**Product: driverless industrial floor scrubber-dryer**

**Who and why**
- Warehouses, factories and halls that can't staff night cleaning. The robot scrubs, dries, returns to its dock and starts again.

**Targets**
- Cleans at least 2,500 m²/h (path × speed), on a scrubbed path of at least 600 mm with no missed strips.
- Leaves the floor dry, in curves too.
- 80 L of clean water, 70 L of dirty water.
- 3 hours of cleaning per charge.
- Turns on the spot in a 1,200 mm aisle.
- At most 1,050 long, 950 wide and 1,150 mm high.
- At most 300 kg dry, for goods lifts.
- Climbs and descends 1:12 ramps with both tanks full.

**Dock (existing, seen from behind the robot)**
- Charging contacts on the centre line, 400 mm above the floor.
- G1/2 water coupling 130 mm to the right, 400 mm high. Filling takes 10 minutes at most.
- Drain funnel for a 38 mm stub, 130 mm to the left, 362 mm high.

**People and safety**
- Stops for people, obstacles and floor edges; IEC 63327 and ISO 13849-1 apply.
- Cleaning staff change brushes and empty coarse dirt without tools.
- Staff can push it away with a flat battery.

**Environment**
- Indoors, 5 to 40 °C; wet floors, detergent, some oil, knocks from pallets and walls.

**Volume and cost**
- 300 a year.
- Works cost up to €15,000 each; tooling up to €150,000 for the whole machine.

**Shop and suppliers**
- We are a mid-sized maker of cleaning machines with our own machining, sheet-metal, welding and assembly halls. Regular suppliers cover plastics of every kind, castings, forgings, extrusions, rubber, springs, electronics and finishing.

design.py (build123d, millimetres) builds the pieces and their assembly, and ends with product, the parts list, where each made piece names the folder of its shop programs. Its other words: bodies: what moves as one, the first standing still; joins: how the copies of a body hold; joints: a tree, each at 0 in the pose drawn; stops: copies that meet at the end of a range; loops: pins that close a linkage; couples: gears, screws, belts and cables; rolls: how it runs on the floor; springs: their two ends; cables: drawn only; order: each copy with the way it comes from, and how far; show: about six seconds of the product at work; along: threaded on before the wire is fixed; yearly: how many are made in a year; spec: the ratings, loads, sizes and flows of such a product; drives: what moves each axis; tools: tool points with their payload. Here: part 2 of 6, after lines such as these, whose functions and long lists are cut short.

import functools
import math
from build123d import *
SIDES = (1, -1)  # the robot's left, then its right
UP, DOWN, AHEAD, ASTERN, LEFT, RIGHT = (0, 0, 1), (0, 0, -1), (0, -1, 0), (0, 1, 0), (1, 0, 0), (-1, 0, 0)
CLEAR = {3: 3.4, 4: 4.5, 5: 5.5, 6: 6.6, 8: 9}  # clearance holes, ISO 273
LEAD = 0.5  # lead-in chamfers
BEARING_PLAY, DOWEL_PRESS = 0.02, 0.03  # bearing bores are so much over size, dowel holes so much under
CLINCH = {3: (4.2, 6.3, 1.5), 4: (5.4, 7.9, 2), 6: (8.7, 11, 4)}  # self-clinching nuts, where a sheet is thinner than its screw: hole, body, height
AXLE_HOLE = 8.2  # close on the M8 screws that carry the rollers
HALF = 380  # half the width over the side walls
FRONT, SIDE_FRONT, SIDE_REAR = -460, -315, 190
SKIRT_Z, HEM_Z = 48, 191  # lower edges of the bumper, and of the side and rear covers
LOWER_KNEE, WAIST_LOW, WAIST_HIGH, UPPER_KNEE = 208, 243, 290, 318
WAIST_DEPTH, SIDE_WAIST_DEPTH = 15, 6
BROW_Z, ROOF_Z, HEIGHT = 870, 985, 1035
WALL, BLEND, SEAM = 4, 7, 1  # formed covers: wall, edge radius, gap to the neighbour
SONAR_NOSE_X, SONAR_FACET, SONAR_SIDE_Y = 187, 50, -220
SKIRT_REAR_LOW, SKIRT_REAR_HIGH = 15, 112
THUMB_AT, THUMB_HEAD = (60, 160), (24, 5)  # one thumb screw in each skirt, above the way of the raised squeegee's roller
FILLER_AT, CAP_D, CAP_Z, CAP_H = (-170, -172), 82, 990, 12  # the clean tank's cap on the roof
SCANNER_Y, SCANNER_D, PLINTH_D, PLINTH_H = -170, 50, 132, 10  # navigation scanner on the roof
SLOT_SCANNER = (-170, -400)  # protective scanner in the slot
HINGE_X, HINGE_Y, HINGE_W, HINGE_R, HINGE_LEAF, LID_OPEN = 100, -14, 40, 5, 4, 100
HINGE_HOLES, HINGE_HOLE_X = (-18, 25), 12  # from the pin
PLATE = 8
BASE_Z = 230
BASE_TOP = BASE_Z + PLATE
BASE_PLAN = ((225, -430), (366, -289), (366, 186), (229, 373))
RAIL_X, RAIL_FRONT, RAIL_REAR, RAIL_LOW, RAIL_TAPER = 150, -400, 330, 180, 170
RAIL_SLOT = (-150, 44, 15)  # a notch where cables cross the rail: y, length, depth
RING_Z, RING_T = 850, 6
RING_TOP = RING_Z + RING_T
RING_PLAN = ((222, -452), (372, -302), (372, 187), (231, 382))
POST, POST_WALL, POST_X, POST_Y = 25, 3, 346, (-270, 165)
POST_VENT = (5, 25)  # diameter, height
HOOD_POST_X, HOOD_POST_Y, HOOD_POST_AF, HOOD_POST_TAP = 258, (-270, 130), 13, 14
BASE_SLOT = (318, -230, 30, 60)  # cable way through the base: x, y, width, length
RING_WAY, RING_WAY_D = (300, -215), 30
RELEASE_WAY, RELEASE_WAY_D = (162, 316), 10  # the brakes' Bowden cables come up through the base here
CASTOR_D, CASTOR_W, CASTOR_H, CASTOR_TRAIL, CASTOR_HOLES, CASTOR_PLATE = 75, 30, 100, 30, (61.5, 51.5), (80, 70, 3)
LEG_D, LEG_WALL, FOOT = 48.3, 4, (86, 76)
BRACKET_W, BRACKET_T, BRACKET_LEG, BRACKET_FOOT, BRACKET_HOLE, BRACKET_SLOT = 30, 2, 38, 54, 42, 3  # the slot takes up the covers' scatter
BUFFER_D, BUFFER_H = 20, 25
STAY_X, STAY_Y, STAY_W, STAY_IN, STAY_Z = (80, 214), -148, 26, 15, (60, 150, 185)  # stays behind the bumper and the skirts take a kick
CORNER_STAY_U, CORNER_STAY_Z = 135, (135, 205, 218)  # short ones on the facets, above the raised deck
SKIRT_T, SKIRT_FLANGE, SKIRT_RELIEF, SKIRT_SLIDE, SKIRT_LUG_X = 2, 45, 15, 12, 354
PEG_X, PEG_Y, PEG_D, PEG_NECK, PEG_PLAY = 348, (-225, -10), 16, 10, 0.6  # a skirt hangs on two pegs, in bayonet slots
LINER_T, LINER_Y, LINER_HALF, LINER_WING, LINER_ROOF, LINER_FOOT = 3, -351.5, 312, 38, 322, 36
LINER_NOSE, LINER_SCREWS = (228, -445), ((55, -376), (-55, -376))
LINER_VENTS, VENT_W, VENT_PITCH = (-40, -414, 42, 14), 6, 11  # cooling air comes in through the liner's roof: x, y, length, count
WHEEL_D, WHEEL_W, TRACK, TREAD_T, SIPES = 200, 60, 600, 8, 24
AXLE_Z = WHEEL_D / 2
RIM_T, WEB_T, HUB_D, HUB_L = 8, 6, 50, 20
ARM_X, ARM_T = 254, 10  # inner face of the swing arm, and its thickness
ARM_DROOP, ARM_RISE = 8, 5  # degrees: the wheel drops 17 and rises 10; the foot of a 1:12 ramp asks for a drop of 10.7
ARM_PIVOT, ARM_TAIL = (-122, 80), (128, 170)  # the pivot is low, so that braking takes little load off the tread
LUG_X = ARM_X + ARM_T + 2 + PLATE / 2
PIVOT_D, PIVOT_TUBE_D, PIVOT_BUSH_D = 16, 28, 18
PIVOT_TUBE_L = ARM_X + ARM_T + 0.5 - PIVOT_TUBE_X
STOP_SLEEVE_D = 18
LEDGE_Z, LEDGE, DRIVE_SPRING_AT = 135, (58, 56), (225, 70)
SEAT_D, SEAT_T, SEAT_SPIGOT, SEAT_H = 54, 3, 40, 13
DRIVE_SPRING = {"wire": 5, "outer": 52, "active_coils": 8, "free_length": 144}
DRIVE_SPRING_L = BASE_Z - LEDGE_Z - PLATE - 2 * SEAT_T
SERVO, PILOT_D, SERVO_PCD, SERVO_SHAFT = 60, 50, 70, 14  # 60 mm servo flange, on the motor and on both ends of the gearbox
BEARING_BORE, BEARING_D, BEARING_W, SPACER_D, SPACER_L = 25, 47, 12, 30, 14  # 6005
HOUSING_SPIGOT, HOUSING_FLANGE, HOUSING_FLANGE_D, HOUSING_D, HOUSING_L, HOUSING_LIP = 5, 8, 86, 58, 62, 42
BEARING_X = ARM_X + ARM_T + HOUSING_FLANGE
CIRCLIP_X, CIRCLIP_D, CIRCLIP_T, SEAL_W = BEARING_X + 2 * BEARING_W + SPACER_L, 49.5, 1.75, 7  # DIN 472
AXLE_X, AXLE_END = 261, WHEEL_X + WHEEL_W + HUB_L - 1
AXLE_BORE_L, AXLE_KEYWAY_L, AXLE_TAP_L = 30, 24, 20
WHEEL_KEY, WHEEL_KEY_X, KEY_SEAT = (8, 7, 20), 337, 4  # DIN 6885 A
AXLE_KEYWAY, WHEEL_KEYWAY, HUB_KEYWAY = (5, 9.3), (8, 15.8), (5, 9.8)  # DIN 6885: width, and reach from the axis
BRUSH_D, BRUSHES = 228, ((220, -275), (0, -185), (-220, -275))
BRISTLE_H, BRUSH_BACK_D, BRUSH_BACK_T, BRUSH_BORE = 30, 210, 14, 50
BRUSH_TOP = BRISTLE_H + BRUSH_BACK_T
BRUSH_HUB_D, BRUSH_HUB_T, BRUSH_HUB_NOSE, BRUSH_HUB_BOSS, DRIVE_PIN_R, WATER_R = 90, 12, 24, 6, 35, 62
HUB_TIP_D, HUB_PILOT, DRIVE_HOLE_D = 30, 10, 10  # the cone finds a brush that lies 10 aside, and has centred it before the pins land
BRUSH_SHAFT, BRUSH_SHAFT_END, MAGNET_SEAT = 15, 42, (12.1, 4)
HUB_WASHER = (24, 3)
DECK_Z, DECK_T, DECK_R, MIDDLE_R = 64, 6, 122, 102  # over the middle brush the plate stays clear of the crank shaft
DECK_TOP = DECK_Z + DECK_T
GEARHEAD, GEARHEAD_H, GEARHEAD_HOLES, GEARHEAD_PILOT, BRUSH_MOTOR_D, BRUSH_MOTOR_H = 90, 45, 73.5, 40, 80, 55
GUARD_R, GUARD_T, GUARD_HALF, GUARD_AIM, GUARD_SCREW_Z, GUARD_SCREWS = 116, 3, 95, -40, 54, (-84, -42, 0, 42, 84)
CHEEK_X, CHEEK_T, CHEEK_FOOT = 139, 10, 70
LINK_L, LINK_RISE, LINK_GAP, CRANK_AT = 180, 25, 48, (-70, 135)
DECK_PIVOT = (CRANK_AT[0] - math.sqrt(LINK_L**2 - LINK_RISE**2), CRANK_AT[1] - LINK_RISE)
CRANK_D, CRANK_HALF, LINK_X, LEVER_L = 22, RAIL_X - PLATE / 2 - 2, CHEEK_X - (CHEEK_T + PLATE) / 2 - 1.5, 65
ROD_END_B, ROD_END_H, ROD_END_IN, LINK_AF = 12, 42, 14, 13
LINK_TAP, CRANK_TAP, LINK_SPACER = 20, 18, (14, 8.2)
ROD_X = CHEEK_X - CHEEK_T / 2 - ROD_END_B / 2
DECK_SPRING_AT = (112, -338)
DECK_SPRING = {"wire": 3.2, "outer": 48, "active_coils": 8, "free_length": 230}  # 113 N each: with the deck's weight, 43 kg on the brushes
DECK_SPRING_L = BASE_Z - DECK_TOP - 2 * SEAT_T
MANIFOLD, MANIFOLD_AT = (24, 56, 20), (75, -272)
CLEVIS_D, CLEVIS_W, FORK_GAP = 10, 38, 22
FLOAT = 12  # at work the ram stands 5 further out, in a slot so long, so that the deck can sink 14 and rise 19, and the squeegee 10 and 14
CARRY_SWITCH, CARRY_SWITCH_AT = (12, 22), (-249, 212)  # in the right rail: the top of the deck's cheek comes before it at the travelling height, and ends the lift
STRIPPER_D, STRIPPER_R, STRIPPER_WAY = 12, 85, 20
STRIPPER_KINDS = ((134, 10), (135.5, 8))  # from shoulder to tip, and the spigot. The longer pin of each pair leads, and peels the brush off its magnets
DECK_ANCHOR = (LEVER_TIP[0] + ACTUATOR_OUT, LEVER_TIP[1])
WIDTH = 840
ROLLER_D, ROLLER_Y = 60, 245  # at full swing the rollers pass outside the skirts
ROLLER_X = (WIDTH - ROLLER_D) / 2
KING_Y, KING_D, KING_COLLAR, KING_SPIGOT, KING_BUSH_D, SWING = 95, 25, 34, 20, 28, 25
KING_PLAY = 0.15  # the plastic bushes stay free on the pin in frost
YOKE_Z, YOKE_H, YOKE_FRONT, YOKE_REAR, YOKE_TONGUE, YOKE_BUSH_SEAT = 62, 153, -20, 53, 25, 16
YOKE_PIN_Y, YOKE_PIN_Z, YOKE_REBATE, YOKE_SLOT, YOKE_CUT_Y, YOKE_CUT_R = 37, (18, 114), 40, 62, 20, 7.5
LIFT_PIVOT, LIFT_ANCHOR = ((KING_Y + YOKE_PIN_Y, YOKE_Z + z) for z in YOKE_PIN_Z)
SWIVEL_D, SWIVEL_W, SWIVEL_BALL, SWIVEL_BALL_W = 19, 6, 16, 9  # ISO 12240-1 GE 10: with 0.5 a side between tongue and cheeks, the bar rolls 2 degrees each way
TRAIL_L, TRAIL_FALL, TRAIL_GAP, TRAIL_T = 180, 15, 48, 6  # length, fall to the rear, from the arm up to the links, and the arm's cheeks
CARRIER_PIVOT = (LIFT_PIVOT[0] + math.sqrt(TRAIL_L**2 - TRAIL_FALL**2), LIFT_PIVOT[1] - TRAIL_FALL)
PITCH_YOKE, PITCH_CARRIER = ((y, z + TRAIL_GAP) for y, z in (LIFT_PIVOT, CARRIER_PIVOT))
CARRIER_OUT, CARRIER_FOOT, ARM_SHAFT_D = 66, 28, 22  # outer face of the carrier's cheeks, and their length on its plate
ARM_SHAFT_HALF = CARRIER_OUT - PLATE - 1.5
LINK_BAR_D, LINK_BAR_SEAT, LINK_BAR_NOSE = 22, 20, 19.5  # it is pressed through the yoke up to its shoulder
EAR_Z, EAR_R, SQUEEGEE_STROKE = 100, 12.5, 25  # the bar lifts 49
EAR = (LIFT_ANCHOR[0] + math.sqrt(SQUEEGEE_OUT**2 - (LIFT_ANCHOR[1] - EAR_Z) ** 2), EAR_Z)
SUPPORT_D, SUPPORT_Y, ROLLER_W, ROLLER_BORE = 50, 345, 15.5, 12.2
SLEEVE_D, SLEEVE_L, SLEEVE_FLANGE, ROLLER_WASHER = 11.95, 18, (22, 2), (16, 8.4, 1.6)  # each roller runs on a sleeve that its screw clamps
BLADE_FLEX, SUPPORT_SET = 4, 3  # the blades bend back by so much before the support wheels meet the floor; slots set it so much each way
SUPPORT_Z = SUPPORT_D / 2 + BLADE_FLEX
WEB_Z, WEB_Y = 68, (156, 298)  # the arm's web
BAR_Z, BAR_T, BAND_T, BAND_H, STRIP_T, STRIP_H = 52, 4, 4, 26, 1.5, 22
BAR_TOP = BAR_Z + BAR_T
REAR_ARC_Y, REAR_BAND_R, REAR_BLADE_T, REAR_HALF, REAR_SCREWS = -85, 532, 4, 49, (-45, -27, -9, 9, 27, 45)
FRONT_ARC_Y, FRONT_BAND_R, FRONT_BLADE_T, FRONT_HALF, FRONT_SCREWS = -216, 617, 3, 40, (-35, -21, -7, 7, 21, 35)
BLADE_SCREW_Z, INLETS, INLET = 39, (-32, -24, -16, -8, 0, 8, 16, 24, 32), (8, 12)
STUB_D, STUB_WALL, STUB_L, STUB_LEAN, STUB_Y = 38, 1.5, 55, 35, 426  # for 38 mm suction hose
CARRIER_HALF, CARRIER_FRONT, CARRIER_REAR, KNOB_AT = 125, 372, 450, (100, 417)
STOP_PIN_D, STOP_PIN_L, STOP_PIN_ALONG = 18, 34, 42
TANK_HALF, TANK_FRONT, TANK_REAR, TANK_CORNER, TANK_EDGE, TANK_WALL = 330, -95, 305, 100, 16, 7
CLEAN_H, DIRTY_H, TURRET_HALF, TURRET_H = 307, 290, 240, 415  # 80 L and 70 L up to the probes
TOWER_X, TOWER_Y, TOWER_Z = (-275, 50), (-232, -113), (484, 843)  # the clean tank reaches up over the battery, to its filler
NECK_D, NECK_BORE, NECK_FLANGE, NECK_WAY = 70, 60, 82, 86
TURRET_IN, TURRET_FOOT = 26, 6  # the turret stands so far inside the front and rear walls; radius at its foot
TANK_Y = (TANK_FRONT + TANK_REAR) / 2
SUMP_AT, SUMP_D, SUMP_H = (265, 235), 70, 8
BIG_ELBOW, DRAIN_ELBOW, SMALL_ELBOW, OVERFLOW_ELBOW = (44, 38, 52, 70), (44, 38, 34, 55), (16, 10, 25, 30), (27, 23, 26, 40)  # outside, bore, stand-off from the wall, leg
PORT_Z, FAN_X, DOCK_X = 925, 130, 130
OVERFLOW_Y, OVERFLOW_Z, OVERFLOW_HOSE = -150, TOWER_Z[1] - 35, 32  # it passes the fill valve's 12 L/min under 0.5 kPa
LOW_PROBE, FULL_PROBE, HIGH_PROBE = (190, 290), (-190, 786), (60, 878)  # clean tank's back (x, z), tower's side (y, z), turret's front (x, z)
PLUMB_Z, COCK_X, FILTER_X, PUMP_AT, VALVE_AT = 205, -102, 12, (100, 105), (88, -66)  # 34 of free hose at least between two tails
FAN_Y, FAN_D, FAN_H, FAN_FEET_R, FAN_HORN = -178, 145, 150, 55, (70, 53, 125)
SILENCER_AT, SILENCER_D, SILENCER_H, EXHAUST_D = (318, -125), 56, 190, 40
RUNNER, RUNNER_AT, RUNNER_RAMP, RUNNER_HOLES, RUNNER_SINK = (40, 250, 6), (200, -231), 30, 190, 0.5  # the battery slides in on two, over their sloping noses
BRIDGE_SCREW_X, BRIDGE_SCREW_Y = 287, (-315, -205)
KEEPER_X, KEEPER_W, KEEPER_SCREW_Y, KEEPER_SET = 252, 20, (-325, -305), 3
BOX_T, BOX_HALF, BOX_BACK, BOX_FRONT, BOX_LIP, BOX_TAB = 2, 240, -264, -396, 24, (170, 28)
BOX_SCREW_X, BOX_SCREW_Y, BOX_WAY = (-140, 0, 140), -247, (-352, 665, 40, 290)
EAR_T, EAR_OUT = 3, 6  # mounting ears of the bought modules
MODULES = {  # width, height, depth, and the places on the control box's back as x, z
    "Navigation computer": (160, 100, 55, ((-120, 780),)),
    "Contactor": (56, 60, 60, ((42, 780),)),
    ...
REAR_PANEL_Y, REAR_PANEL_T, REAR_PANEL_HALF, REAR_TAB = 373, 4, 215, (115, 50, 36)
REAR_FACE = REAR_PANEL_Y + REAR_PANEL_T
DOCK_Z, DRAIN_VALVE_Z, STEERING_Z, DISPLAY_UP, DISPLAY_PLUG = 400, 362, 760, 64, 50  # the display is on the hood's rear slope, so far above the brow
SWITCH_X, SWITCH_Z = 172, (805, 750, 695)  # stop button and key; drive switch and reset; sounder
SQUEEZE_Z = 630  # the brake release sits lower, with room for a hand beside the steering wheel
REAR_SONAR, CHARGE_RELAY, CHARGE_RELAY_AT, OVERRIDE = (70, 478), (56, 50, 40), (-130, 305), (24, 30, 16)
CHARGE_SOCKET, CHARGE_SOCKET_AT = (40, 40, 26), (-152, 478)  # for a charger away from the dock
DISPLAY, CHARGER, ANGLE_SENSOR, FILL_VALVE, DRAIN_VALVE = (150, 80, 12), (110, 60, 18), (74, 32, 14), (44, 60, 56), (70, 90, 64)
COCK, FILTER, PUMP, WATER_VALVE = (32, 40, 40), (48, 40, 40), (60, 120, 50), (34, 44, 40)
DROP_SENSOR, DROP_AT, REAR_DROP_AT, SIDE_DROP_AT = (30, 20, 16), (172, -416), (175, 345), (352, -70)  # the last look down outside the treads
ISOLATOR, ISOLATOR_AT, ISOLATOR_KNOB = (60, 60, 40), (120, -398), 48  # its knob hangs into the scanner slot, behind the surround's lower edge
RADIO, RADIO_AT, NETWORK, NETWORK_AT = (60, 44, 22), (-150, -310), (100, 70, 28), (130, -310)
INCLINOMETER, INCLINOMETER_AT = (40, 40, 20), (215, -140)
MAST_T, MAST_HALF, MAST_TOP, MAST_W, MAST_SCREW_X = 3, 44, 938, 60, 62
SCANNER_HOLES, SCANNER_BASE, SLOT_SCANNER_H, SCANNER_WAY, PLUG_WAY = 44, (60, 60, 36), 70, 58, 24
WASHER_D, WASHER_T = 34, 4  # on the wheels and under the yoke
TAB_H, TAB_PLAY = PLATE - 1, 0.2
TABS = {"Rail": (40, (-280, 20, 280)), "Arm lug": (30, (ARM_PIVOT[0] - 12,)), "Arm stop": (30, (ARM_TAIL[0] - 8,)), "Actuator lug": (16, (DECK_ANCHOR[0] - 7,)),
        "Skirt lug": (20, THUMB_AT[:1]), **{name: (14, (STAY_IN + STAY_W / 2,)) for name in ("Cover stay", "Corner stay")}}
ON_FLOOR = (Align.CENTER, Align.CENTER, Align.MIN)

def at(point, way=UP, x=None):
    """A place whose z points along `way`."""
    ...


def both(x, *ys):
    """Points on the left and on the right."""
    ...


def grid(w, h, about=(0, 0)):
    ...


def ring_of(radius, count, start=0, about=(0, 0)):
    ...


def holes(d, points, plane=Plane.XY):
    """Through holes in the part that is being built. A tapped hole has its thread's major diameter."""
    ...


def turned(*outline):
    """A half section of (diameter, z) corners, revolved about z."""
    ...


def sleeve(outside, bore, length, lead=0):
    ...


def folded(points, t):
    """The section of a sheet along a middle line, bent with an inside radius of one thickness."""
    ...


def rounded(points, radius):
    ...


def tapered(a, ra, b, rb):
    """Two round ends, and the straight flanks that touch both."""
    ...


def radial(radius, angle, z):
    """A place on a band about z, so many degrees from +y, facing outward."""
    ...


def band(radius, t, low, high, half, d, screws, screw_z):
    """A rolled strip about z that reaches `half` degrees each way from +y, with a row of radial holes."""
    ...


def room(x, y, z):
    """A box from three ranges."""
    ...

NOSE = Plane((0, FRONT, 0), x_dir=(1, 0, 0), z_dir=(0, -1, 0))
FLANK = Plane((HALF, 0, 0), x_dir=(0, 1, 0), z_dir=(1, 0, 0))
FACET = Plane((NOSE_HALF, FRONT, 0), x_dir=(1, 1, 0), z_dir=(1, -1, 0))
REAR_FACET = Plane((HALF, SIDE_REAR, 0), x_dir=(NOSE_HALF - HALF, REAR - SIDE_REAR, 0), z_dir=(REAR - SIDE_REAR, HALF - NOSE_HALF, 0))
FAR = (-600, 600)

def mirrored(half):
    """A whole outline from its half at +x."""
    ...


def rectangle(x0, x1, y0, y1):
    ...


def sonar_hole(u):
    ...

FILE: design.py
def skirt(side):
    """With its thumb screw out, it slides back off its pegs and opens the way to the brushes."""
    top, way = HEM_Z - SEAM, PEG_NECK + PEG_PLAY
    with BuildPart() as sheet:
        with BuildSketch(Plane.XZ.offset(-SIDE_FRONT)):
            x, z = side * (HALF - SKIRT_T / 2), top - SKIRT_T / 2
            add(folded([(x, SKIRT_Z), (x, z), (side * (HALF - SKIRT_FLANGE), z)], SKIRT_T))
        extrude(amount=SIDE_FRONT - SKIRT_REAR_HIGH)
        add(room(FAR, (FAR[0], SIDE_FRONT + SKIRT_RELIEF), (top - 2 * SKIRT_T - 0.5, HEM_Z)), mode=Mode.SUBTRACT)  # the bumper yields past the flange
        with BuildSketch(Plane.YZ):  # cut away behind for the swinging squeegee
            Polygon((SKIRT_REAR_LOW, SKIRT_Z), (SKIRT_REAR_HIGH, SKIRT_Z), (SKIRT_REAR_HIGH, top - 16), align=None)
            add(sonar_hole(SONAR_SIDE_Y))
        extrude(amount=HALF, both=True, mode=Mode.SUBTRACT)
        with BuildSketch(Plane.XY.offset(top)):  # notches for the stay, the drop sensor's beam and the lug, and the pegs' slots
            for y, length in ((STAY_Y, 2 * PLATE), (SIDE_DROP_AT[1], DROP_SENSOR[0]), (THUMB_AT[0], 40)):
                with Locations((side * (HALF - SKIRT_FLANGE), y - SKIRT_SLIDE / 2)):
                    RectangleRounded(2 * (SKIRT_FLANGE - STAY_IN), length + SKIRT_SLIDE, 3)
            for y in PEG_Y:
                with Locations((side * PEG_X, y - SKIRT_SLIDE / 2)):
                    SlotCenterToCenter(SKIRT_SLIDE, way, rotation=90)
                with Locations((side * (PEG_X - PEG_D / 2), y - SKIRT_SLIDE)):
                    SlotCenterToCenter(PEG_D, way)
        extrude(amount=-SKIRT_T, mode=Mode.SUBTRACT)
        holes(CLEAR[6], [THUMB_AT], Plane.YZ)
    return sheet.part


def make_left_skirt():
    return skirt(1)


def make_right_skirt():
    return skirt(-1)


def make_slot_liner():
    """The back and the ceiling of the scanner slot."""
    t, roof, foot = LINER_T, LINER_ROOF + LINER_T / 2, BASE_TOP + LINER_T / 2
    low, high, wall = WAIST_LOW + 9, LINER_ROOF - t, LINER_HALF - 8
    with BuildPart() as liner:
        with BuildSketch(Plane.YZ):
            add(folded([(LINER_NOSE[1], roof), (LINER_Y, roof), (LINER_Y, low)], t))
        extrude(amount=wall, both=True)
        with BuildSketch(Plane.XY.offset(low)):
            Polygon(*mirrored([LINER_NOSE, (wall, LINER_NOSE[1] + wall - LINER_NOSE[0]), (wall, 0)]), align=None)
        extrude(amount=LINER_ROOF, mode=Mode.INTERSECT)
        with BuildSketch(Plane.XY.offset(low)):  # wings, out to the side walls
            add(folded(mirrored([(LINER_HALF + LINER_WING, LINER_Y + LINER_WING), (LINER_HALF, LINER_Y)]), t))
        extrude(amount=high - low - 6)
        with BuildSketch(Plane.YZ):  # foot, on the base
            add(folded([(LINER_Y, low), (LINER_Y, foot), (LINER_Y - LINER_FOOT, foot)], t))
        extrude(amount=RUNNER_AT[0] - RUNNER[0] / 2 - 5, both=True)
        holes(CLEAR[6], LINER_SCREWS)
        with BuildSketch(Plane.XY.offset(LINER_ROOF)):
            with Locations(*LINER_SCREWS):  # for the driver
                Circle(7)
            with Locations(*screw_points(SURROUND_FEET)):
                Circle(CLINCH[6][0] / 2)
            with Locations(*ear_points(ON_LINER)):
                Circle(CLINCH[4][0] / 2)
            with Locations(ISOLATOR_AT):
                Circle(ISOLATOR_KNOB / 2 + 1)
            with Locations(*SLOT_SCANNER_HOLES):
                Circle(CLEAR[4] / 2)
            with Locations(SLOT_SCANNER):
                Circle(PLUG_WAY / 2)
            with Locations(LINER_VENTS[:2]), GridLocations(VENT_PITCH, 0, LINER_VENTS[3], 1):
                SlotOverall(LINER_VENTS[2], VENT_W, rotation=90)
        extrude(amount=t, mode=Mode.SUBTRACT)
    return liner.part


def make_cover_bracket():
    t = BRACKET_T
    with BuildPart() as bracket:
        with BuildSketch(Plane.YZ):
            add(folded([(t / 2, BRACKET_LEG), (t / 2, t / 2), (BRACKET_FOOT, t / 2)], t))
        extrude(amount=BRACKET_W / 2, both=True)
        with BuildSketch():
            with Locations((0, BRACKET_HOLE)):
                SlotCenterToCenter(BRACKET_SLOT, CLEAR[6], rotation=90)
        extrude(amount=t, mode=Mode.SUBTRACT)
    return bracket.part


# ================================================================ where things are fixed
def brackets(face, sides, us, inset, z, way):
    """Places of cover brackets, bonded `inset` behind a face of the body, their leg pointing `way`."""
    places = []
    for side in sides:
        for u in us:
            p, n = face.from_local_coords((u, 0, -inset)), face.z_dir
            inward = Vector(-side * n.X, -n.Y, 0)
            places.append(Location(Plane((side * p.X, p.Y, z), x_dir=inward.cross(Vector(way)), z_dir=way)))
    return places


def screw_points(places):
    return [tuple((place * Pos(0, BRACKET_HOLE)).position)[:2] for place in places]


HEAD_Z, FOOT_Z, WAIST_INSET = RING_TOP + BRACKET_T, BASE_Z - BRACKET_T, SIDE_WAIST_DEPTH + WALL
SURROUND_HEADS = brackets(NOSE, SIDES, [212], WALL, HEAD_Z, DOWN)
SURROUND_FEET = brackets(NOSE, SIDES, [214], WALL, LINER_ROOF + LINER_T, UP)
SIDE_HEADS = brackets(FLANK, SIDES, [-170, 100], WALL, HEAD_Z, DOWN)
SIDE_FEET = brackets(FLANK, SIDES, [-175, 115], WAIST_INSET, FOOT_Z, UP)
REAR_HEADS = brackets(REAR_FACET, SIDES, [150], WALL, HEAD_Z, DOWN)
REAR_FEET = brackets(REAR_FACET, SIDES, [170], WAIST_INSET, FOOT_Z, UP)
BUMPER_HANGERS = [place for face, u in ((NOSE, 55), (NOSE, 125), (FACET, 175)) for place in brackets(face, SIDES, [u], WALL, BASE_Z - BUFFER_H, DOWN)]
HEADS, FEET = SURROUND_HEADS + SIDE_HEADS + REAR_HEADS, SIDE_FEET + REAR_FEET

POSTS, HOOD_POSTS, PEGS = both(POST_X, *POST_Y), both(HOOD_POST_X, *HOOD_POST_Y), both(PEG_X, *PEG_Y)
HOOD_HINGE_HOLES, LID_HINGE_HOLES = ([(side * HINGE_X + k * HINGE_HOLE_X, HINGE_Y + y) for side in SIDES for k in SIDES] for y in HINGE_HOLES)
SLOT_SCANNER_HOLES = [(SLOT_SCANNER[0] + side * SCANNER_HOLES / 2, SLOT_SCANNER[1]) for side in SIDES]
BRIDGE_SCREWS = both(BRIDGE_SCREW_X, *BRIDGE_SCREW_Y)
RUNNER_SCREWS = both(RUNNER_AT[0], *(RUNNER_AT[1] + side * RUNNER_HOLES / 2 for side in SIDES))
BOX_SCREWS, KEEPER_SCREWS = [(x, BOX_SCREW_Y) for x in BOX_SCREW_X], both(KEEPER_X, *KEEPER_SCREW_Y)
REAR_TAB_SCREWS = both(REAR_TAB[0], REAR_PANEL_Y - REAR_TAB[2] + 11)
SILENCER_SCREWS = [(SILENCER_AT[0], SILENCER_AT[1] + side * (SILENCER_D / 2 + 9)) for side in SIDES]
FAN_FEET = ring_of(FAN_FEET_R, 3, 90, (FAN_X, FAN_Y))
EYE_SCREWS = both(40, FRONT + 44)
NOZZLES = [(x, y - WATER_R) for x, y in BRUSHES]
STRIPPERS = [p for disc, start in zip(BRUSHES, (-60, -90, -120)) for p in ring_of(STRIPPER_R, 2, start, disc)]
STOP_PINS = both(*tuple(Vector((CLEVIS_W + STOP_PIN_D) / 2, STOP_PIN_ALONG).rotate(Axis.Z, -SWING) + Vector(0, KING_Y))[:2])
SERVO_HOLES = ring_of(SERVO_PCD / 2, 4, 45)
SWITCH_POINTS = [*both(SWITCH_X, *SWITCH_Z[:2], SQUEEZE_Z)[:3], *both(SWITCH_X, *SWITCH_Z)[3:]]

UNDERSLUNG = [  # sizes and places of what hangs under the base plate
    (COCK, at((COCK_X, SUMP_AT[1], BASE_Z), DOWN, ASTERN)), (FILTER, at((FILTER_X, SUMP_AT[1], BASE_Z), DOWN, ASTERN)), (PUMP, at((*PUMP_AT, BASE_Z), DOWN)),
    (WATER_VALVE, at((*VALVE_AT, BASE_Z), DOWN)), *((DROP_SENSOR, at((*p, BASE_Z), DOWN, x)) for point, x in ((DROP_AT, LEFT), (REAR_DROP_AT, RIGHT)) for p in both(*point)),
    *((DROP_SENSOR, at((*p, BASE_Z), DOWN, x)) for p, x in zip(both(*SIDE_DROP_AT), (ASTERN, AHEAD)))]
ON_REAR_PANEL = [  # inside, then outside
    (FILL_VALVE, at((-DOCK_X, REAR_PANEL_Y, DOCK_Z), AHEAD)), (DRAIN_VALVE, at((DOCK_X, REAR_PANEL_Y, DRAIN_VALVE_Z), AHEAD)),
    (ANGLE_SENSOR, at((0, REAR_PANEL_Y, STEERING_Z), AHEAD)), (CHARGE_RELAY, at((CHARGE_RELAY_AT[0], REAR_PANEL_Y, CHARGE_RELAY_AT[1]), AHEAD)),
    (CHARGER, at((0, REAR_FACE, DOCK_Z), ASTERN)), (CHARGE_SOCKET, at((CHARGE_SOCKET_AT[0], REAR_FACE, CHARGE_SOCKET_AT[1]), ASTERN))]
ON_LINER = [(ISOLATOR, at((*ISOLATOR_AT, LINER_ROOF + LINER_T)))]
ON_DECK = [(MANIFOLD, at((*MANIFOLD_AT, DECK_TOP)))]
ON_RING = [(RADIO, at((*RADIO_AT, RING_TOP))), (NETWORK, at((*NETWORK_AT, RING_TOP))), (INCLINOMETER, at((*INCLINOMETER_AT, RING_TOP)))]
IN_BOX = {name: [at((x, BOX_BACK, z), AHEAD) for x, z in row[3]] for name, row in MODULES.items()}
BOXED = [(MODULES[name], place) for name, places in IN_BOX.items() for place in places]


def ear_screws(units):
    """The places of the two screws in the ears of each bought module."""
    return [place * Pos(side * (size[0] / 2 + EAR_OUT), 0, EAR_T) for size, place in units for side in SIDES]


def ear_points(units, plane=Plane.XY):
    return [tuple(plane.to_local_coords(place.position))[:2] for place in ear_screws(units)]


# ================================================================ the frame
def make_base_plate():
    x, y, w, length = BASE_SLOT
    with BuildPart() as plate:
        with BuildSketch():
            add(rounded(mirrored(BASE_PLAN), 10))
            with Locations(*both(x, y)):
                SlotOverall(length, w, rotation=90, mode=Mode.SUBTRACT)
            with Locations((0, BASE_PLAN[-1][1])):  # the suction hose swings here
                RectangleRounded(150, 2 * (BASE_PLAN[-1][1] - TANK_REAR), 25, mode=Mode.SUBTRACT)
            for name, (tab, ys) in TABS.items():
                with Locations(*within(PLACES[name], *(Pos(0, along) for along in ys))):
                    Rectangle(PLATE + TAB_PLAY, tab + TAB_PLAY, mode=Mode.SUBTRACT)
        extrude(amount=PLATE)
        holes(SUMP_D + 2, both(*SUMP_AT))
        holes(EXHAUST_D, [SILENCER_AT])
        holes(OVERFLOW_HOSE + 4, [(TOWER_X[0] - OVERFLOW_ELBOW[2], OVERFLOW_Y)])
        holes(RELEASE_WAY_D, both(*RELEASE_WAY))
        holes(KING_SPIGOT + 0.2, [(0, KING_Y)])
        holes(STOP_PIN_D + 0.2, STOP_PINS)
        for k, (length, spigot) in enumerate(STRIPPER_KINDS):
            holes(spigot + 0.2, STRIPPERS[k::2])
        holes(PEG_NECK + 0.2, PEGS)
        holes(CLEAR[6], REAR_TAB_SCREWS)
        holes(6, screw_points(FEET + BUMPER_HANGERS) + list(LINER_SCREWS) + BRIDGE_SCREWS + SILENCER_SCREWS + both(*DRIVE_SPRING_AT) + both(*DECK_SPRING_AT))
        holes(4, ear_points(UNDERSLUNG) + RUNNER_SCREWS)
    return plate.part


def tabs(name):
    """The tabs on a plate's upper edge."""
    length, ys = TABS[name]
    with BuildSketch() as teeth:
        with Locations(*((y, BASE_Z) for y in ys)):
            Rectangle(length, TAB_H, align=(Align.CENTER, Align.MIN))
    return teeth.sketch


def make_rail():
    (py, pz), (cy, cz) = ARM_PIVOT, CRANK_AT
    y, length, depth = RAIL_SLOT
    lobe = [(py - 40, RAIL_LOW), (py - 24, pz - 22), (py + 22, pz - 22), (cy + 22, cz - 17), (cy + 22, RAIL_LOW)]
    with BuildPart() as rail:
        with BuildSketch(Plane.YZ) as outline:
            Polygon((RAIL_FRONT, BASE_Z), (RAIL_FRONT, BASE_Z - 20), (RAIL_FRONT + RAIL_TAPER, RAIL_LOW), *lobe, (RAIL_REAR - 40, RAIL_LOW), (RAIL_REAR, BASE_Z - 20), (RAIL_REAR, BASE_Z), align=None)
            fillet(outline.vertices().filter_by(lambda v: v.Y < BASE_Z - 1), 12)
            with Locations((y, BASE_Z)):
                RectangleRounded(length, 2 * depth, 8, mode=Mode.SUBTRACT)
            add(tabs("Rail"))
        extrude(amount=PLATE / 2, both=True)
        holes(PIVOT_D + 0.2, [ARM_PIVOT], Plane.YZ)
        holes(12, [CRANK_AT], Plane.YZ)
        holes(8, [(cy, cz + LINK_GAP)], Plane.YZ)
        holes(CARRY_SWITCH[0], [CARRY_SWITCH_AT], Plane.YZ)  # M12 x 1
        holes(24, [(SUMP_AT[1], PLUMB_Z)], Plane.YZ)
    return rail.part


def lug(name, eye, radius, top_front, top_rear, d=0):
    """A plate that hangs from the base, with a hole in its eye."""
    y, z = eye
    with BuildPart() as plate:
        with BuildSketch(Plane.YZ):
            Polygon((y - radius, z), (y + radius, z), (y + top_rear, BASE_Z), (y - top_front, BASE_Z), align=None)
            with Locations(eye):
                Circle(radius)
            add(tabs(name))
        extrude(amount=PLATE / 2, both=True)
        if d:
            holes(d, [eye], Plane.YZ)
    return plate.part


def make_arm_lug():
    return lug("Arm lug", ARM_PIVOT, 18, 45, 18, PIVOT_D + 0.2)


def make_actuator_lug():
    return lug("Actuator lug", DECK_ANCHOR, 14, 18, 18, CLEVIS_D + 0.2)


def make_skirt_lug():
    return lug("Skirt lug", THUMB_AT, 12, 18, 18, 6)


def make_arm_stop():
    """Its curved slot ends the swing arm's travel both ways."""
    reach = Vector(ARM_TAIL) - Vector(ARM_PIVOT)
    play = math.degrees(0.5 / reach.length)
    with BuildLine() as track:
        CenterArc(ARM_PIVOT, reach.length, math.degrees(math.atan2(reach.Y, reach.X)) - ARM_DROOP + play, ARM_DROOP + ARM_RISE - 2 * play)
    with BuildPart() as plate:
        add(lug("Arm stop", tuple(track.line @ 0)[:2], 24, 50, 12))
        with BuildSketch(Plane.YZ):
            SlotArc(track.edge(), STOP_SLEEVE_D + 1)
        extrude(amount=PLATE, both=True, mode=Mode.SUBTRACT)
    return plate.part


def stay(name, low, knee, neck):
    """Its edge at y = 0 backs a skirt, or a switching strip behind the bumper."""
    with BuildPart() as plate:
        with BuildSketch(Plane.YZ) as outline:
            Polygon((0, low), (STAY_IN + 5, low), (STAY_IN + STAY_W, knee), (STAY_IN + STAY_W, BASE_Z), (STAY_IN, BASE_Z), (STAY_IN, neck), (0, knee), align=None)
            fillet(outline.vertices().filter_by(lambda v: v.Y < BASE_Z - 1), 6)
            add(tabs(name))
        extrude(amount=PLATE / 2, both=True)
    return plate.part


def make_cover_stay():
    return stay("Cover stay", *STAY_Z)


def make_corner_stay():
    return stay("Corner stay", *CORNER_STAY_Z)


PEG_GROOVE = (HEM_Z - SEAM - SKIRT_T - BASE_Z, HEM_Z - SEAM + PEG_PLAY - BASE_Z)


def make_skirt_peg():
    low, high = PEG_GROOVE
    return turned((0, low - 3), (PEG_D - 2 * LEAD, low - 3), (PEG_D, low - 3 + LEAD), (PEG_D, low), (PEG_NECK, low), (PEG_NECK, high), (PEG_D, high), (PEG_D, 0),
                  (PEG_NECK, 0), (PEG_NECK, TAB_H - LEAD), (PEG_NECK - 2 * LEAD, TAB_H), (0, TAB_H))


def stripper(length, spigot):
    """Its shoulder, at z = 0, is welded against the base."""
    return turned((0, -length), (STRIPPER_D - 2 * LEAD, -length), (STRIPPER_D, LEAD - length), (STRIPPER_D, 0), (spigot, 0), (spigot, TAB_H - LEAD), (spigot - 2 * LEAD, TAB_H), (0, TAB_H))


def make_stripper_pin():
    return stripper(*STRIPPER_KINDS[0])


def make_leading_pin():
    return stripper(*STRIPPER_KINDS[1])


def make_swing_stop_pin():
    with BuildPart() as pin:
        Cylinder(STOP_PIN_D / 2, STOP_PIN_L, align=ON_FLOOR)
    return pin.part


def make_castor_leg():
    return sleeve(LEG_D, LEG_D - 2 * LEG_WALL, BASE_Z - CASTOR_H - PLATE)


def make_castor_foot():
    with BuildPart() as foot:
        with BuildSketch():
            RectangleRounded(*FOOT, 10)
        extrude(amount=PLATE)
        holes(8, grid(*CASTOR_HOLES))
        holes(12, [(0, 0)])  # vents the leg
    return foot.part


def make_frame_post():
    with BuildPart() as post:
        with BuildSketch():
            RectangleRounded(POST, POST, 2 * POST_WALL)
            RectangleRounded(POST - 2 * POST_WALL, POST - 2 * POST_WALL, POST_WALL, mode=Mode.SUBTRACT)
        extrude(amount=RING_Z - BASE_TOP)
        with Locations(at((0, 0, POST_VENT[1]), AHEAD)):
            Cylinder(POST_VENT[0] / 2, POST, align=ON_FLOOR, mode=Mode.SUBTRACT)
    return post.part


def make_top_ring():
    """It is also the control box's roof, and is shut above it."""
    with BuildPart() as ring:
        with BuildSketch():
            add(rounded(mirrored(RING_PLAN), 10))
            with Locations((0, TANK_Y)):
                RectangleRounded(2 * TURRET_HALF + 6, TANK_REAR - TANK_FRONT - 2 * TURRET_IN + 6, TANK_CORNER - TANK_EDGE + 3, mode=Mode.SUBTRACT)
            with Locations((0, TANK_REAR - TURRET_IN), (FAN_X, TANK_FRONT + TURRET_IN)):  # notches for the two air elbows
                RectangleRounded(BIG_ELBOW[0] + 24, 2 * BIG_ELBOW[2] + BIG_ELBOW[0] + 14, 16, mode=Mode.SUBTRACT)
            with Locations(((HIGH_PROBE[0] + FAN_X) / 2, TANK_FRONT + TURRET_IN)):  # and for the probe
                RectangleRounded(FAN_X - HIGH_PROBE[0] + 40, 40, 8, mode=Mode.SUBTRACT)
        extrude(amount=RING_T)
        holes(NECK_WAY, [FILLER_AT])
        holes(RING_WAY_D, both(*RING_WAY))
        holes(CLEAR[8], POSTS)
        holes(CLEAR[6], HOOD_POSTS + REAR_TAB_SCREWS)
        holes(CLEAR[4], BOX_SCREWS)
        holes(6, screw_points(HEADS) + both(MAST_SCREW_X, SCANNER_Y))
        holes(4, EYE_SCREWS + ear_points(ON_RING))
    return ring.part


def hex_rod(af, length, d, depth):
    with BuildPart() as rod:
        with BuildSketch():
            RegularPolygon(af / 2, 6, major_radius=False)
        extrude(amount=length)
        for z, way in ((0, DOWN), (length, UP)):
            with Locations(at((0, 0, z), way)):
                Hole(d / 2, depth)
    return rod.part


def make_hood_post():
    return hex_rod(HOOD_POST_AF, ROOF_Z - WALL - RING_TOP, 6, HOOD_POST_TAP)


def make_scanner_mast():
    t, foot, top = MAST_T, MAST_T / 2, MAST_TOP - RING_TOP - MAST_T / 2
    with BuildPart() as mast:
        with BuildSketch(Plane.XZ):
            add(folded(mirrored([(MAST_SCREW_X + 12, foot), (MAST_HALF, foot), (MAST_HALF, top)]), t))
        extrude(amount=MAST_W / 2, both=True)
        holes(CLEAR[6], both(MAST_SCREW_X, 0))
        holes(CLEAR[4], both(SCANNER_HOLES / 2, 0))
        holes(PLUG_WAY, [(0, 0)])
    return mast.part


# ================================================================ traction
def make_swing_arm():
    axle = (0, AXLE_Z)
    with BuildPart() as arm:
        with BuildSketch(Plane.YZ):
            add(tapered(axle, 48, ARM_PIVOT, 24))
            add(tapered(axle, 48, ARM_TAIL, 15))
        extrude(amount=ARM_T / 2, both=True)
        holes(PILOT_D, [axle], Plane.YZ)
        holes(CLEAR[5], [(y, AXLE_Z + z) for y, z in SERVO_HOLES], Plane.YZ)
        holes(PIVOT_TUBE_D + 0.2, [ARM_PIVOT], Plane.YZ)
        holes(8, [ARM_TAIL], Plane.YZ)
    return arm.part


def make_pivot_tube():
    return sleeve(PIVOT_TUBE_D, PIVOT_BUSH_D, PIVOT_TUBE_L, LEAD)


def make_spring_ledge():
    with BuildPart() as ledge:
        with BuildSketch() as outline:
            Rectangle(*LEDGE)
            fillet(outline.vertices().group_by(Axis.X)[0], 20)
        extrude(amount=PLATE)
        holes(6, [(0, 0)])
    return ledge.part


def headed_pin(d, head, grip, groove, clip):
    """A pin with a head at z = 0 and a groove for a DIN 6799 clip at the end of its grip."""
    shank, start, end = d - 0.05, -grip, -grip - clip - 0.05
    return turned((0, 3), (0, end - 3), (shank - 2, end - 3), (shank, end - 2), (shank, end), (groove, end), (groove, start), (shank, start), (shank, 0), (head, 0), (head, 3 - LEAD), (head - 2 * LEAD, 3))


PIVOT_GRIP, CLEVIS_GRIP = LUG_X - RAIL_X + PLATE + 0.5, CLEVIS_W + 0.5


def make_pivot_pin():
    return headed_pin(PIVOT_D, 22, PIVOT_GRIP, 12, 1.3)


def make_clevis_pin():
    return headed_pin(CLEVIS_D, 15, CLEVIS_GRIP, 8, 1)


def make_spring_seat():
    return turned((CLEAR[6], 0), (SEAT_D, 0), (SEAT_D, SEAT_T), (SEAT_SPIGOT, SEAT_T), (SEAT_SPIGOT, SEAT_H - 3), (SEAT_SPIGOT - 4, SEAT_H), (CLEAR[6], SEAT_H))

def make_drive_spring():
    return sleeve(DRIVE_SPRING["outer"], DRIVE_SPRING["outer"] - 2 * DRIVE_SPRING["wire"], DRIVE_SPRING_L)


HOUSING_X = ARM_X + ARM_T - HOUSING_SPIGOT


def make_bearing_housing():
    """The outer rings stand still, and slide in between its lip and the circlip."""
    spigot, bore, seat, groove = PILOT_D - 0.04, BEARING_D + BEARING_PLAY, BEARING_X - HOUSING_X, CIRCLIP_X - HOUSING_X
    with BuildPart() as housing:
        add(turned((HOUSING_LIP, 0), (spigot - 2 * LEAD, 0), (spigot, LEAD), (spigot, HOUSING_SPIGOT), (HOUSING_FLANGE_D, HOUSING_SPIGOT), (HOUSING_FLANGE_D, seat),
                   (HOUSING_D, seat), (HOUSING_D, HOUSING_L - LEAD), (HOUSING_D - 2 * LEAD, HOUSING_L), (bore + 2 * LEAD, HOUSING_L), (bore, HOUSING_L - 2 * LEAD),
                   (bore, groove + 1.85), (CIRCLIP_D, groove + 1.85), (CIRCLIP_D, groove), (bore, groove), (bore, seat), (HOUSING_LIP, seat)))
        holes(CLEAR[5], SERVO_HOLES)
    return housing.part


def keyway(width, reach, low, high):
    """A broached keyway toward +x, in the part that is being built."""
    with Locations((0, 0, low)):
        Box(reach, width, high - low, align=(Align.MIN, Align.CENTER, Align.MIN), mode=Mode.SUBTRACT)


def make_axle():
    """Its inner end takes the gearbox's keyed shaft; the wheel is keyed on its outer end."""
    collar, end, bore, seat = BEARING_X - AXLE_X, AXLE_END - AXLE_X, SERVO_SHAFT + 0.03, BEARING_BORE + 0.01
    w, h, length = WHEEL_KEY
    with BuildPart() as axle:
        add(turned((0, AXLE_BORE_L), (bore, AXLE_BORE_L), (bore, LEAD), (bore + 2 * LEAD, 0), (SPACER_D, 0), (SPACER_D, collar), (seat, collar),
                   (seat, end - 2 * LEAD), (seat - 2 * LEAD, end), (8, end), (8, end - AXLE_TAP_L), (0, end - AXLE_TAP_L)))
        keyway(*AXLE_KEYWAY, 0, AXLE_KEYWAY_L)
        with BuildSketch(Plane.YZ.offset(BEARING_BORE / 2 - KEY_SEAT)):
            with Locations((0, WHEEL_KEY_X - AXLE_X)):
                SlotOverall(length, w, rotation=90)
        extrude(amount=h, mode=Mode.SUBTRACT)
    return axle.part


def make_axle_spacer():
    bore = BEARING_BORE + 0.1
    return turned((bore + 2 * LEAD, 0), (SPACER_D - 2 * LEAD, 0), (SPACER_D, LEAD), (SPACER_D, SPACER_L - LEAD), (SPACER_D - 2 * LEAD, SPACER_L), (bore + 2 * LEAD, SPACER_L), (bore, SPACER_L - LEAD), (bore, LEAD))


def make_end_washer():
    return turned((CLEAR[8], 0), (WASHER_D, 0), (WASHER_D, WASHER_T - 1), (WASHER_D - 2, WASHER_T), (CLEAR[8], WASHER_T))


CORE_D = WHEEL_D - 2 * TREAD_T


def wheel_hollow():
    """The cast pocket that reaches over the bearing housing, with 2 degrees of draft."""
    with BuildPart() as hollow:
        with BuildSketch(Plane.XY.offset(-RIM_T)):
            Circle(CORE_D / 2 - RIM_T + 1)
        extrude(amount=WHEEL_W - WEB_T + RIM_T, taper=2)
        fillet(hollow.edges().group_by(Axis.Z)[-1], 4)
    return hollow.part


def make_wheel_core():
    web, end, bore = WHEEL_W - WEB_T, WHEEL_W + HUB_L, BEARING_BORE + 0.04
    with BuildPart() as core:
        add(turned((bore + 2 * LEAD, 0), (CORE_D, 0), (CORE_D, WHEEL_W), (HUB_D, WHEEL_W), (HUB_D, end - 1), (HUB_D - 2, end), (bore, end), (bore, web + LEAD), (bore + 2 * LEAD, web)))
        add(wheel_hollow(), mode=Mode.SUBTRACT)
        keyway(*WHEEL_KEYWAY, web, end)
    return core.part


def make_tread():
    with BuildPart() as tread:
        with BuildSketch():
            Circle(WHEEL_D / 2)
            Circle(CORE_D / 2, mode=Mode.SUBTRACT)
            with PolarLocations(WHEEL_D / 2 + 0.5, SIPES, start_angle=180 / SIPES):  # sipes, for grip on a wet floor
                Circle(2.5, mode=Mode.SUBTRACT)
        extrude(amount=WHEEL_W)
    return tread.part


# ================================================================ brush deck and its lift
def make_deck_plate():
    x, y = DECK_SPRING_AT
    with BuildPart() as plate:
        with BuildSketch() as outline:
            with Locations(*BRUSHES[::2]):
                Circle(DECK_R)
            with Locations(BRUSHES[1]):
                Circle(MIDDLE_R)
            add(rounded(mirrored([(x - 30, BRUSHES[1][1] - DECK_R + 8), (x - 30, y - 30), (BRUSHES[0][0], y - 30), (BRUSHES[0][0], BRUSHES[1][1] - 20)])[::-1], 14))
            fillet(outline.vertices().filter_by(lambda v: abs(v.Y - BRUSHES[1][1] + 20) < 1), 4)
        extrude(amount=DECK_T)
        holes(GEARHEAD_PILOT + 0.4, BRUSHES)
        holes(CLEAR[6], [p for disc in BRUSHES for p in grid(GEARHEAD_HOLES, GEARHEAD_HOLES, disc)])
        holes(4, ear_points(ON_DECK))
        holes(6, both(x, y))
        holes(10, NOZZLES)  # M10 x 1
        holes(STRIPPER_WAY, STRIPPERS)
    return plate.part


def make_deck_cheek():
    y, z = DECK_PIVOT
    top, r = z + LINK_GAP, 12
    with BuildPart() as cheek:
        with BuildSketch(Plane.YZ):
            Polygon((y - CHEEK_FOOT / 2, DECK_TOP), (y + CHEEK_FOOT / 2, DECK_TOP), (y + r, top), (y - r, top), align=None)
            with Locations((y, top)):
                Circle(r)
        extrude(amount=CHEEK_T / 2, both=True)
        holes(8, [(y, z), (y, top)], Plane.YZ)
    return cheek.part


def make_guard_rim():
    return band(GUARD_R, BAND_T, GUARD_SCREW_Z - 10, DECK_Z, GUARD_HALF, 4, GUARD_SCREWS, GUARD_SCREW_Z)


def make_splash_guard():
    return band(GUARD_R + BAND_T, GUARD_T, 3, DECK_Z - 2, GUARD_HALF, CLEAR[4], GUARD_SCREWS, GUARD_SCREW_Z)


def make_guard_strip():
    return band(GUARD_R + BAND_T + GUARD_T, STRIP_T, GUARD_SCREW_Z - 8, GUARD_SCREW_Z + 8, GUARD_HALF, CLEAR[4], GUARD_SCREWS, GUARD_SCREW_Z)


HUB_SEAT = BRUSH_SHAFT_END - 1 - BRUSH_TOP  # floor of the recess for the hub's washer
DRIVE_PINS, HUB_MAGNETS = ring_of(DRIVE_PIN_R, 3), ring_of(DRIVE_PIN_R, 3, 60)


def make_brush_hub():
    """The brush centres on its nose, is driven by three pins and hangs on three magnets."""
    nose, top, bore = BRUSH_BORE - 0.4, BRUSH_HUB_T + BRUSH_HUB_BOSS, BRUSH_SHAFT + 0.03
    with BuildPart() as hub:
        add(turned((26, -BRUSH_HUB_NOSE), (HUB_TIP_D, -BRUSH_HUB_NOSE), (nose, -HUB_PILOT), (nose, 0), (BRUSH_HUB_D, 0), (BRUSH_HUB_D, BRUSH_HUB_T - 1), (BRUSH_HUB_D - 2, BRUSH_HUB_T),
                   (34, BRUSH_HUB_T), (34, top), (bore + 2 * LEAD, top), (bore, top - LEAD), (bore, HUB_SEAT), (26, HUB_SEAT)))
        keyway(*HUB_KEYWAY, HUB_SEAT, top)
        holes(8 - DOWEL_PRESS, DRIVE_PINS)
        with Locations(*HUB_MAGNETS):
            Cylinder(MAGNET_SEAT[0] / 2, MAGNET_SEAT[1], align=ON_FLOOR, mode=Mode.SUBTRACT)
    return hub.part


def make_hub_washer():
    return sleeve(HUB_WASHER[0], CLEAR[6], HUB_WASHER[1])


def cross_shaft(bar, half):
    """A bar about z = 0, tapped M8 at both ends."""
    with BuildPart() as shaft:
        add(bar)
        for side in SIDES:
            with Locations(at((0, 0, side * half), (0, 0, side))):
                Hole(4, CRANK_TAP)
    return shaft.part


def make_crank_shaft():
    return cross_shaft(turned(*rectangle(0, CRANK_D, -CRANK_HALF, CRANK_HALF)), CRANK_HALF)


def make_crank_link():
    with BuildPart() as link:
        with BuildSketch():
            add(tapered((0, 0), 19, (LINK_L, 0), 14))
        extrude(amount=PLATE / 2, both=True)
        holes(CRANK_D + 0.2, [(0, 0)])
        holes(12, [(LINK_L, 0)])
    return link.part


def make_crank_lever():
    """The actuator pulls on the near end of the slot; the rest of it lets the deck ride over a bump."""
    with BuildPart() as lever:
        with BuildSketch():
            add(tapered((0, 0), 19, (LEVER_L, FLOAT / 2), 17))
            with Locations((LEVER_L, FLOAT / 2)):
                SlotCenterToCenter(FLOAT, CLEVIS_D + 0.2, rotation=90, mode=Mode.SUBTRACT)
        extrude(amount=PLATE / 2, both=True)
        holes(CRANK_D + 0.2, [(0, 0)])
    return lever.part


LINK_ROD_L = LINK_L - 2 * (ROD_END_H - ROD_END_IN)


def make_link_rod():
    return hex_rod(LINK_AF, LINK_ROD_L, 8, LINK_TAP)


def make_link_spacer():
    return sleeve(*LINK_SPACER, RAIL_X - PLATE / 2 - ROD_X - ROD_END_B / 2)


def make_deck_spring():
    return sleeve(DECK_SPRING["outer"], DECK_SPRING["outer"] - 2 * DECK_SPRING["wire"], DECK_SPRING_L)


# ================================================================ squeegee
KING_FOOT, KING_SHOULDER, SWIVEL_SEAT = YOKE_Z - 2, YOKE_Z + YOKE_H + 2, SWIVEL_D - DOWEL_PRESS


def make_king_pin():
    journal, shoulder, seat, top = KING_D - KING_PLAY, KING_SHOULDER - KING_FOOT, BASE_Z - KING_FOOT, BASE_TOP - KING_FOOT - 1
    return turned((0, 20), (8, 20), (8, 0), (journal - 2, 0), (journal, 1), (journal, shoulder), (KING_COLLAR, shoulder), (KING_COLLAR, seat), (KING_SPIGOT, seat), (KING_SPIGOT, top - 1), (KING_SPIGOT - 2, top), (0, top))


def make_yoke():
    depth = YOKE_REAR - YOKE_FRONT
    with BuildPart() as yoke:
        with Locations((0, YOKE_FRONT, 0)):
            Box(CLEVIS_W, depth, YOKE_H, align=(Align.CENTER, Align.MIN, Align.MIN))
        holes(KING_D + 1, [(0, 0)])
        for z, way in ((0, DOWN), (YOKE_H, UP)):
            with Locations(at((0, 0, z), way)):
                Hole(KING_BUSH_D / 2, YOKE_BUSH_SEAT)
        with BuildSketch(Plane.XY.offset(YOKE_H)):  # fork for the actuator
            with Locations((0, YOKE_CUT_Y)):
                RectangleRounded(FORK_GAP, depth, YOKE_CUT_R, align=(Align.CENTER, Align.MIN))
        extrude(amount=-YOKE_SLOT, mode=Mode.SUBTRACT)
        with BuildSketch():  # tongue between the arm's cheeks
            with Locations(*both(YOKE_TONGUE / 2 + FORK_GAP / 2, YOKE_CUT_Y - 5)):
                RectangleRounded(FORK_GAP, depth, YOKE_CUT_R, align=(Align.CENTER, Align.MIN))
        extrude(amount=YOKE_REBATE, mode=Mode.SUBTRACT)
        holes(SWIVEL_BALL, [(YOKE_PIN_Y, YOKE_PIN_Z[0])], Plane.YZ)
        with Locations(at((-SWIVEL_W / 2, YOKE_PIN_Y, YOKE_PIN_Z[0]), LEFT)):  # seat of the spherical bearing
            Cylinder(SWIVEL_SEAT / 2, CLEVIS_W, align=ON_FLOOR, mode=Mode.SUBTRACT)
        holes(LINK_BAR_SEAT - DOWEL_PRESS, [(YOKE_PIN_Y, YOKE_PIN_Z[0] + TRAIL_GAP)], Plane.YZ)
        holes(CLEVIS_D + 0.1, [(YOKE_PIN_Y, YOKE_PIN_Z[1])], Plane.YZ)
    return yoke.part


def make_link_bar():
    half, cheek = CARRIER_OUT, CLEVIS_W / 2
    return cross_shaft(turned((0, -half), (LINK_BAR_NOSE - 2 * LEAD, -half), (LINK_BAR_NOSE, LEAD - half), (LINK_BAR_NOSE, -cheek), (LINK_BAR_SEAT, 1 - cheek), (LINK_BAR_SEAT, cheek),
                              (LINK_BAR_D, cheek), (LINK_BAR_D, half), (0, half)), half)


def make_arm_cheek():
    pull = (Vector(EAR) - Vector(LIFT_ANCHOR)).normalized()
    far, hub = Vector(EAR) + pull * FLOAT, ARM_SHAFT_D / 2 + 8
    with BuildPart() as cheek:
        with BuildSketch(Plane.YZ):
            add(tapered(LIFT_PIVOT, 14, CARRIER_PIVOT, hub))
            add([tapered(CARRIER_PIVOT, hub, EAR, EAR_R), tapered(CARRIER_PIVOT, hub, far, EAR_R), tapered(EAR, EAR_R, far, EAR_R)])
            with Locations(Vector(EAR) + pull * (FLOAT / 2)):  # the slot lets the squeegee float
                SlotCenterToCenter(FLOAT, CLEVIS_D + 0.2, rotation=math.degrees(math.atan2(pull.Y, pull.X)), mode=Mode.SUBTRACT)
        extrude(amount=TRAIL_T / 2, both=True)
        holes(CLEVIS_D + 0.2, [LIFT_PIVOT], Plane.YZ)
        holes(ARM_SHAFT_D + 0.2, [CARRIER_PIVOT], Plane.YZ)
    return cheek.part


def make_arm_shaft():
    return cross_shaft(turned(*rectangle(0, ARM_SHAFT_D, -ARM_SHAFT_HALF, ARM_SHAFT_HALF)), ARM_SHAFT_HALF)


def make_carrier_cheek():
    (y, z), top, (wy, wz) = CARRIER_PIVOT, PITCH_CARRIER[1], (SUPPORT_Y, SUPPORT_Z)
    plate, heel, r = BAR_TOP + BAR_T, CARRIER_FRONT + CARRIER_FOOT, 14
    with BuildPart() as cheek:
        with BuildSketch(Plane.YZ) as outline:
            Polygon((y - r, top + r), (y - r, z - 10), (wy - 11, wz - 15), (wy + 14, wz - 15), (CARRIER_FRONT, plate - 14), (CARRIER_FRONT, plate), (heel, plate), (heel, plate + 8), (y + 8, top + r), align=None)
            fillet(outline.vertices().filter_by(lambda v: v.X < CARRIER_FRONT - 1), 10)
            with Locations((wy, wz)):
                SlotCenterToCenter(2 * SUPPORT_SET, AXLE_HOLE, rotation=90, mode=Mode.SUBTRACT)
        extrude(amount=PLATE / 2, both=True)
        holes(BUSH_10[1], [CARRIER_PIVOT], Plane.YZ)
        holes(8, [PITCH_CARRIER], Plane.YZ)
    return cheek.part


def make_arm_web():  # ties the cheeks together against a knock from the side
    with BuildPart() as web:
        with BuildSketch():
            Polygon(*rectangle(TRAIL_T - CLEVIS_W / 2, CLEVIS_W / 2 - TRAIL_T, *WEB_Y), align=None)
        extrude(amount=BAR_T)
    return web.part


def make_carrier_plate():
    with BuildPart() as plate:
        with BuildSketch():
            add(rounded(mirrored([(CARRIER_OUT + 8, CARRIER_FRONT), (CARRIER_HALF, CARRIER_FRONT + 22), (CARRIER_HALF, CARRIER_REAR - 10), (50, CARRIER_REAR)]), 12))
            with Locations((0, STUB_Y + 20)):
                SlotOverall(100, STUB_D + 12, rotation=90, mode=Mode.SUBTRACT)
            with Locations(*both(KNOB_AT[0], CARRIER_REAR)):  # open to the rear: a bar that snags slips out together with its knobs
                SlotCenterToCenter(2 * (CARRIER_REAR - KNOB_AT[1]), CLEAR[8], rotation=90, mode=Mode.SUBTRACT)
        extrude(amount=BAR_T)
    return plate.part


def make_squeegee_bar():
    with BuildPart() as bar:
        with BuildSketch():
            with Locations((0, REAR_ARC_Y)):
                Circle(REAR_BAND_R + BAND_T + REAR_BLADE_T + STRIP_T)
            with Locations((0, FRONT_ARC_Y)):
                Circle(FRONT_BAND_R - FRONT_BLADE_T - STRIP_T, mode=Mode.SUBTRACT)
            Rectangle(WIDTH - 24, WIDTH + 100, mode=Mode.INTERSECT)
            with Locations(*both(ROLLER_X, ROLLER_Y)):
                Circle(18)
            with Locations((0, STUB_Y)):
                SlotOverall(STUB_D + 2, STUB_D - 4, rotation=90, mode=Mode.SUBTRACT)
        extrude(amount=BAR_T)
        holes(AXLE_HOLE, both(ROLLER_X, ROLLER_Y))
        holes(CLEAR[8], both(*KNOB_AT))
    return bar.part


def make_hose_stub():
    with BuildPart() as stub:
        with Locations((0, 0, -STUB_D)):
            add(sleeve(STUB_D, STUB_D - 2 * STUB_WALL, STUB_L + STUB_D))
        split(bisect_by=Plane.XY.rotated((-STUB_LEAN, 0, 0)))
    return stub.part


def make_rear_band():
    return band(REAR_BAND_R, BAND_T, BAR_Z - BAND_H, BAR_Z, REAR_HALF, 4, REAR_SCREWS, BLADE_SCREW_Z)


def make_front_band():
    return band(FRONT_BAND_R, BAND_T, BAR_Z - BAND_H, BAR_Z, FRONT_HALF, 4, FRONT_SCREWS, BLADE_SCREW_Z)


def make_rear_blade():
    return band(REAR_BAND_R + BAND_T, REAR_BLADE_T, 0, BAR_Z - 1, REAR_HALF + 1.5, CLEAR[4], REAR_SCREWS, BLADE_SCREW_Z)


def make_front_blade():
    r = FRONT_BAND_R - FRONT_BLADE_T
    with BuildPart() as blade:
        add(band(r, FRONT_BLADE_T, 0, BAR_Z - 1, FRONT_HALF + 1, CLEAR[4], FRONT_SCREWS, BLADE_SCREW_Z))
        with Locations(*(radial(r, angle, 0) for angle in INLETS)):  # water comes in here
            Box(2 * INLET[1], INLET[0], 4 * FRONT_BLADE_T, mode=Mode.SUBTRACT)
    return blade.part


STRIP_Z = (BLADE_SCREW_Z - STRIP_H / 2, BLADE_SCREW_Z + STRIP_H / 2)
REAR_STRIP_R, FRONT_STRIP_R = REAR_BAND_R + BAND_T + REAR_BLADE_T, FRONT_BAND_R - FRONT_BLADE_T - STRIP_T


def make_rear_strip():
    return band(REAR_STRIP_R, STRIP_T, *STRIP_Z, REAR_HALF, CLEAR[4], REAR_SCREWS, BLADE_SCREW_Z)


def make_front_strip():
    return band(FRONT_STRIP_R, STRIP_T, *STRIP_Z, FRONT_HALF, CLEAR[4], FRONT_SCREWS, BLADE_SCREW_Z)


def roller(d):
    """Runs on a sleeve; only its hub touches the flange and the washer."""
    w = ROLLER_W
    with BuildPart() as wheel:
        add(turned((ROLLER_BORE, 0), (20, 0), (22, 1), (d, 1), (d, w - 1), (22, w - 1), (20, w), (ROLLER_BORE, w)))
        fillet(wheel.edges().filter_by(GeomType.CIRCLE).group_by(SortBy.RADIUS)[-1], 3)
    return wheel.part


def make_roller_sleeve():
    d, t = SLEEVE_FLANGE
    return turned((AXLE_HOLE, 0), (d, 0), (d, t), (SLEEVE_D, t), (SLEEVE_D, SLEEVE_L - 0.3), (SLEEVE_D - 0.6, SLEEVE_L), (AXLE_HOLE, SLEEVE_L))


def make_end_roller():
    return roller(ROLLER_D)


def make_support_wheel():
    return roller(SUPPORT_D)
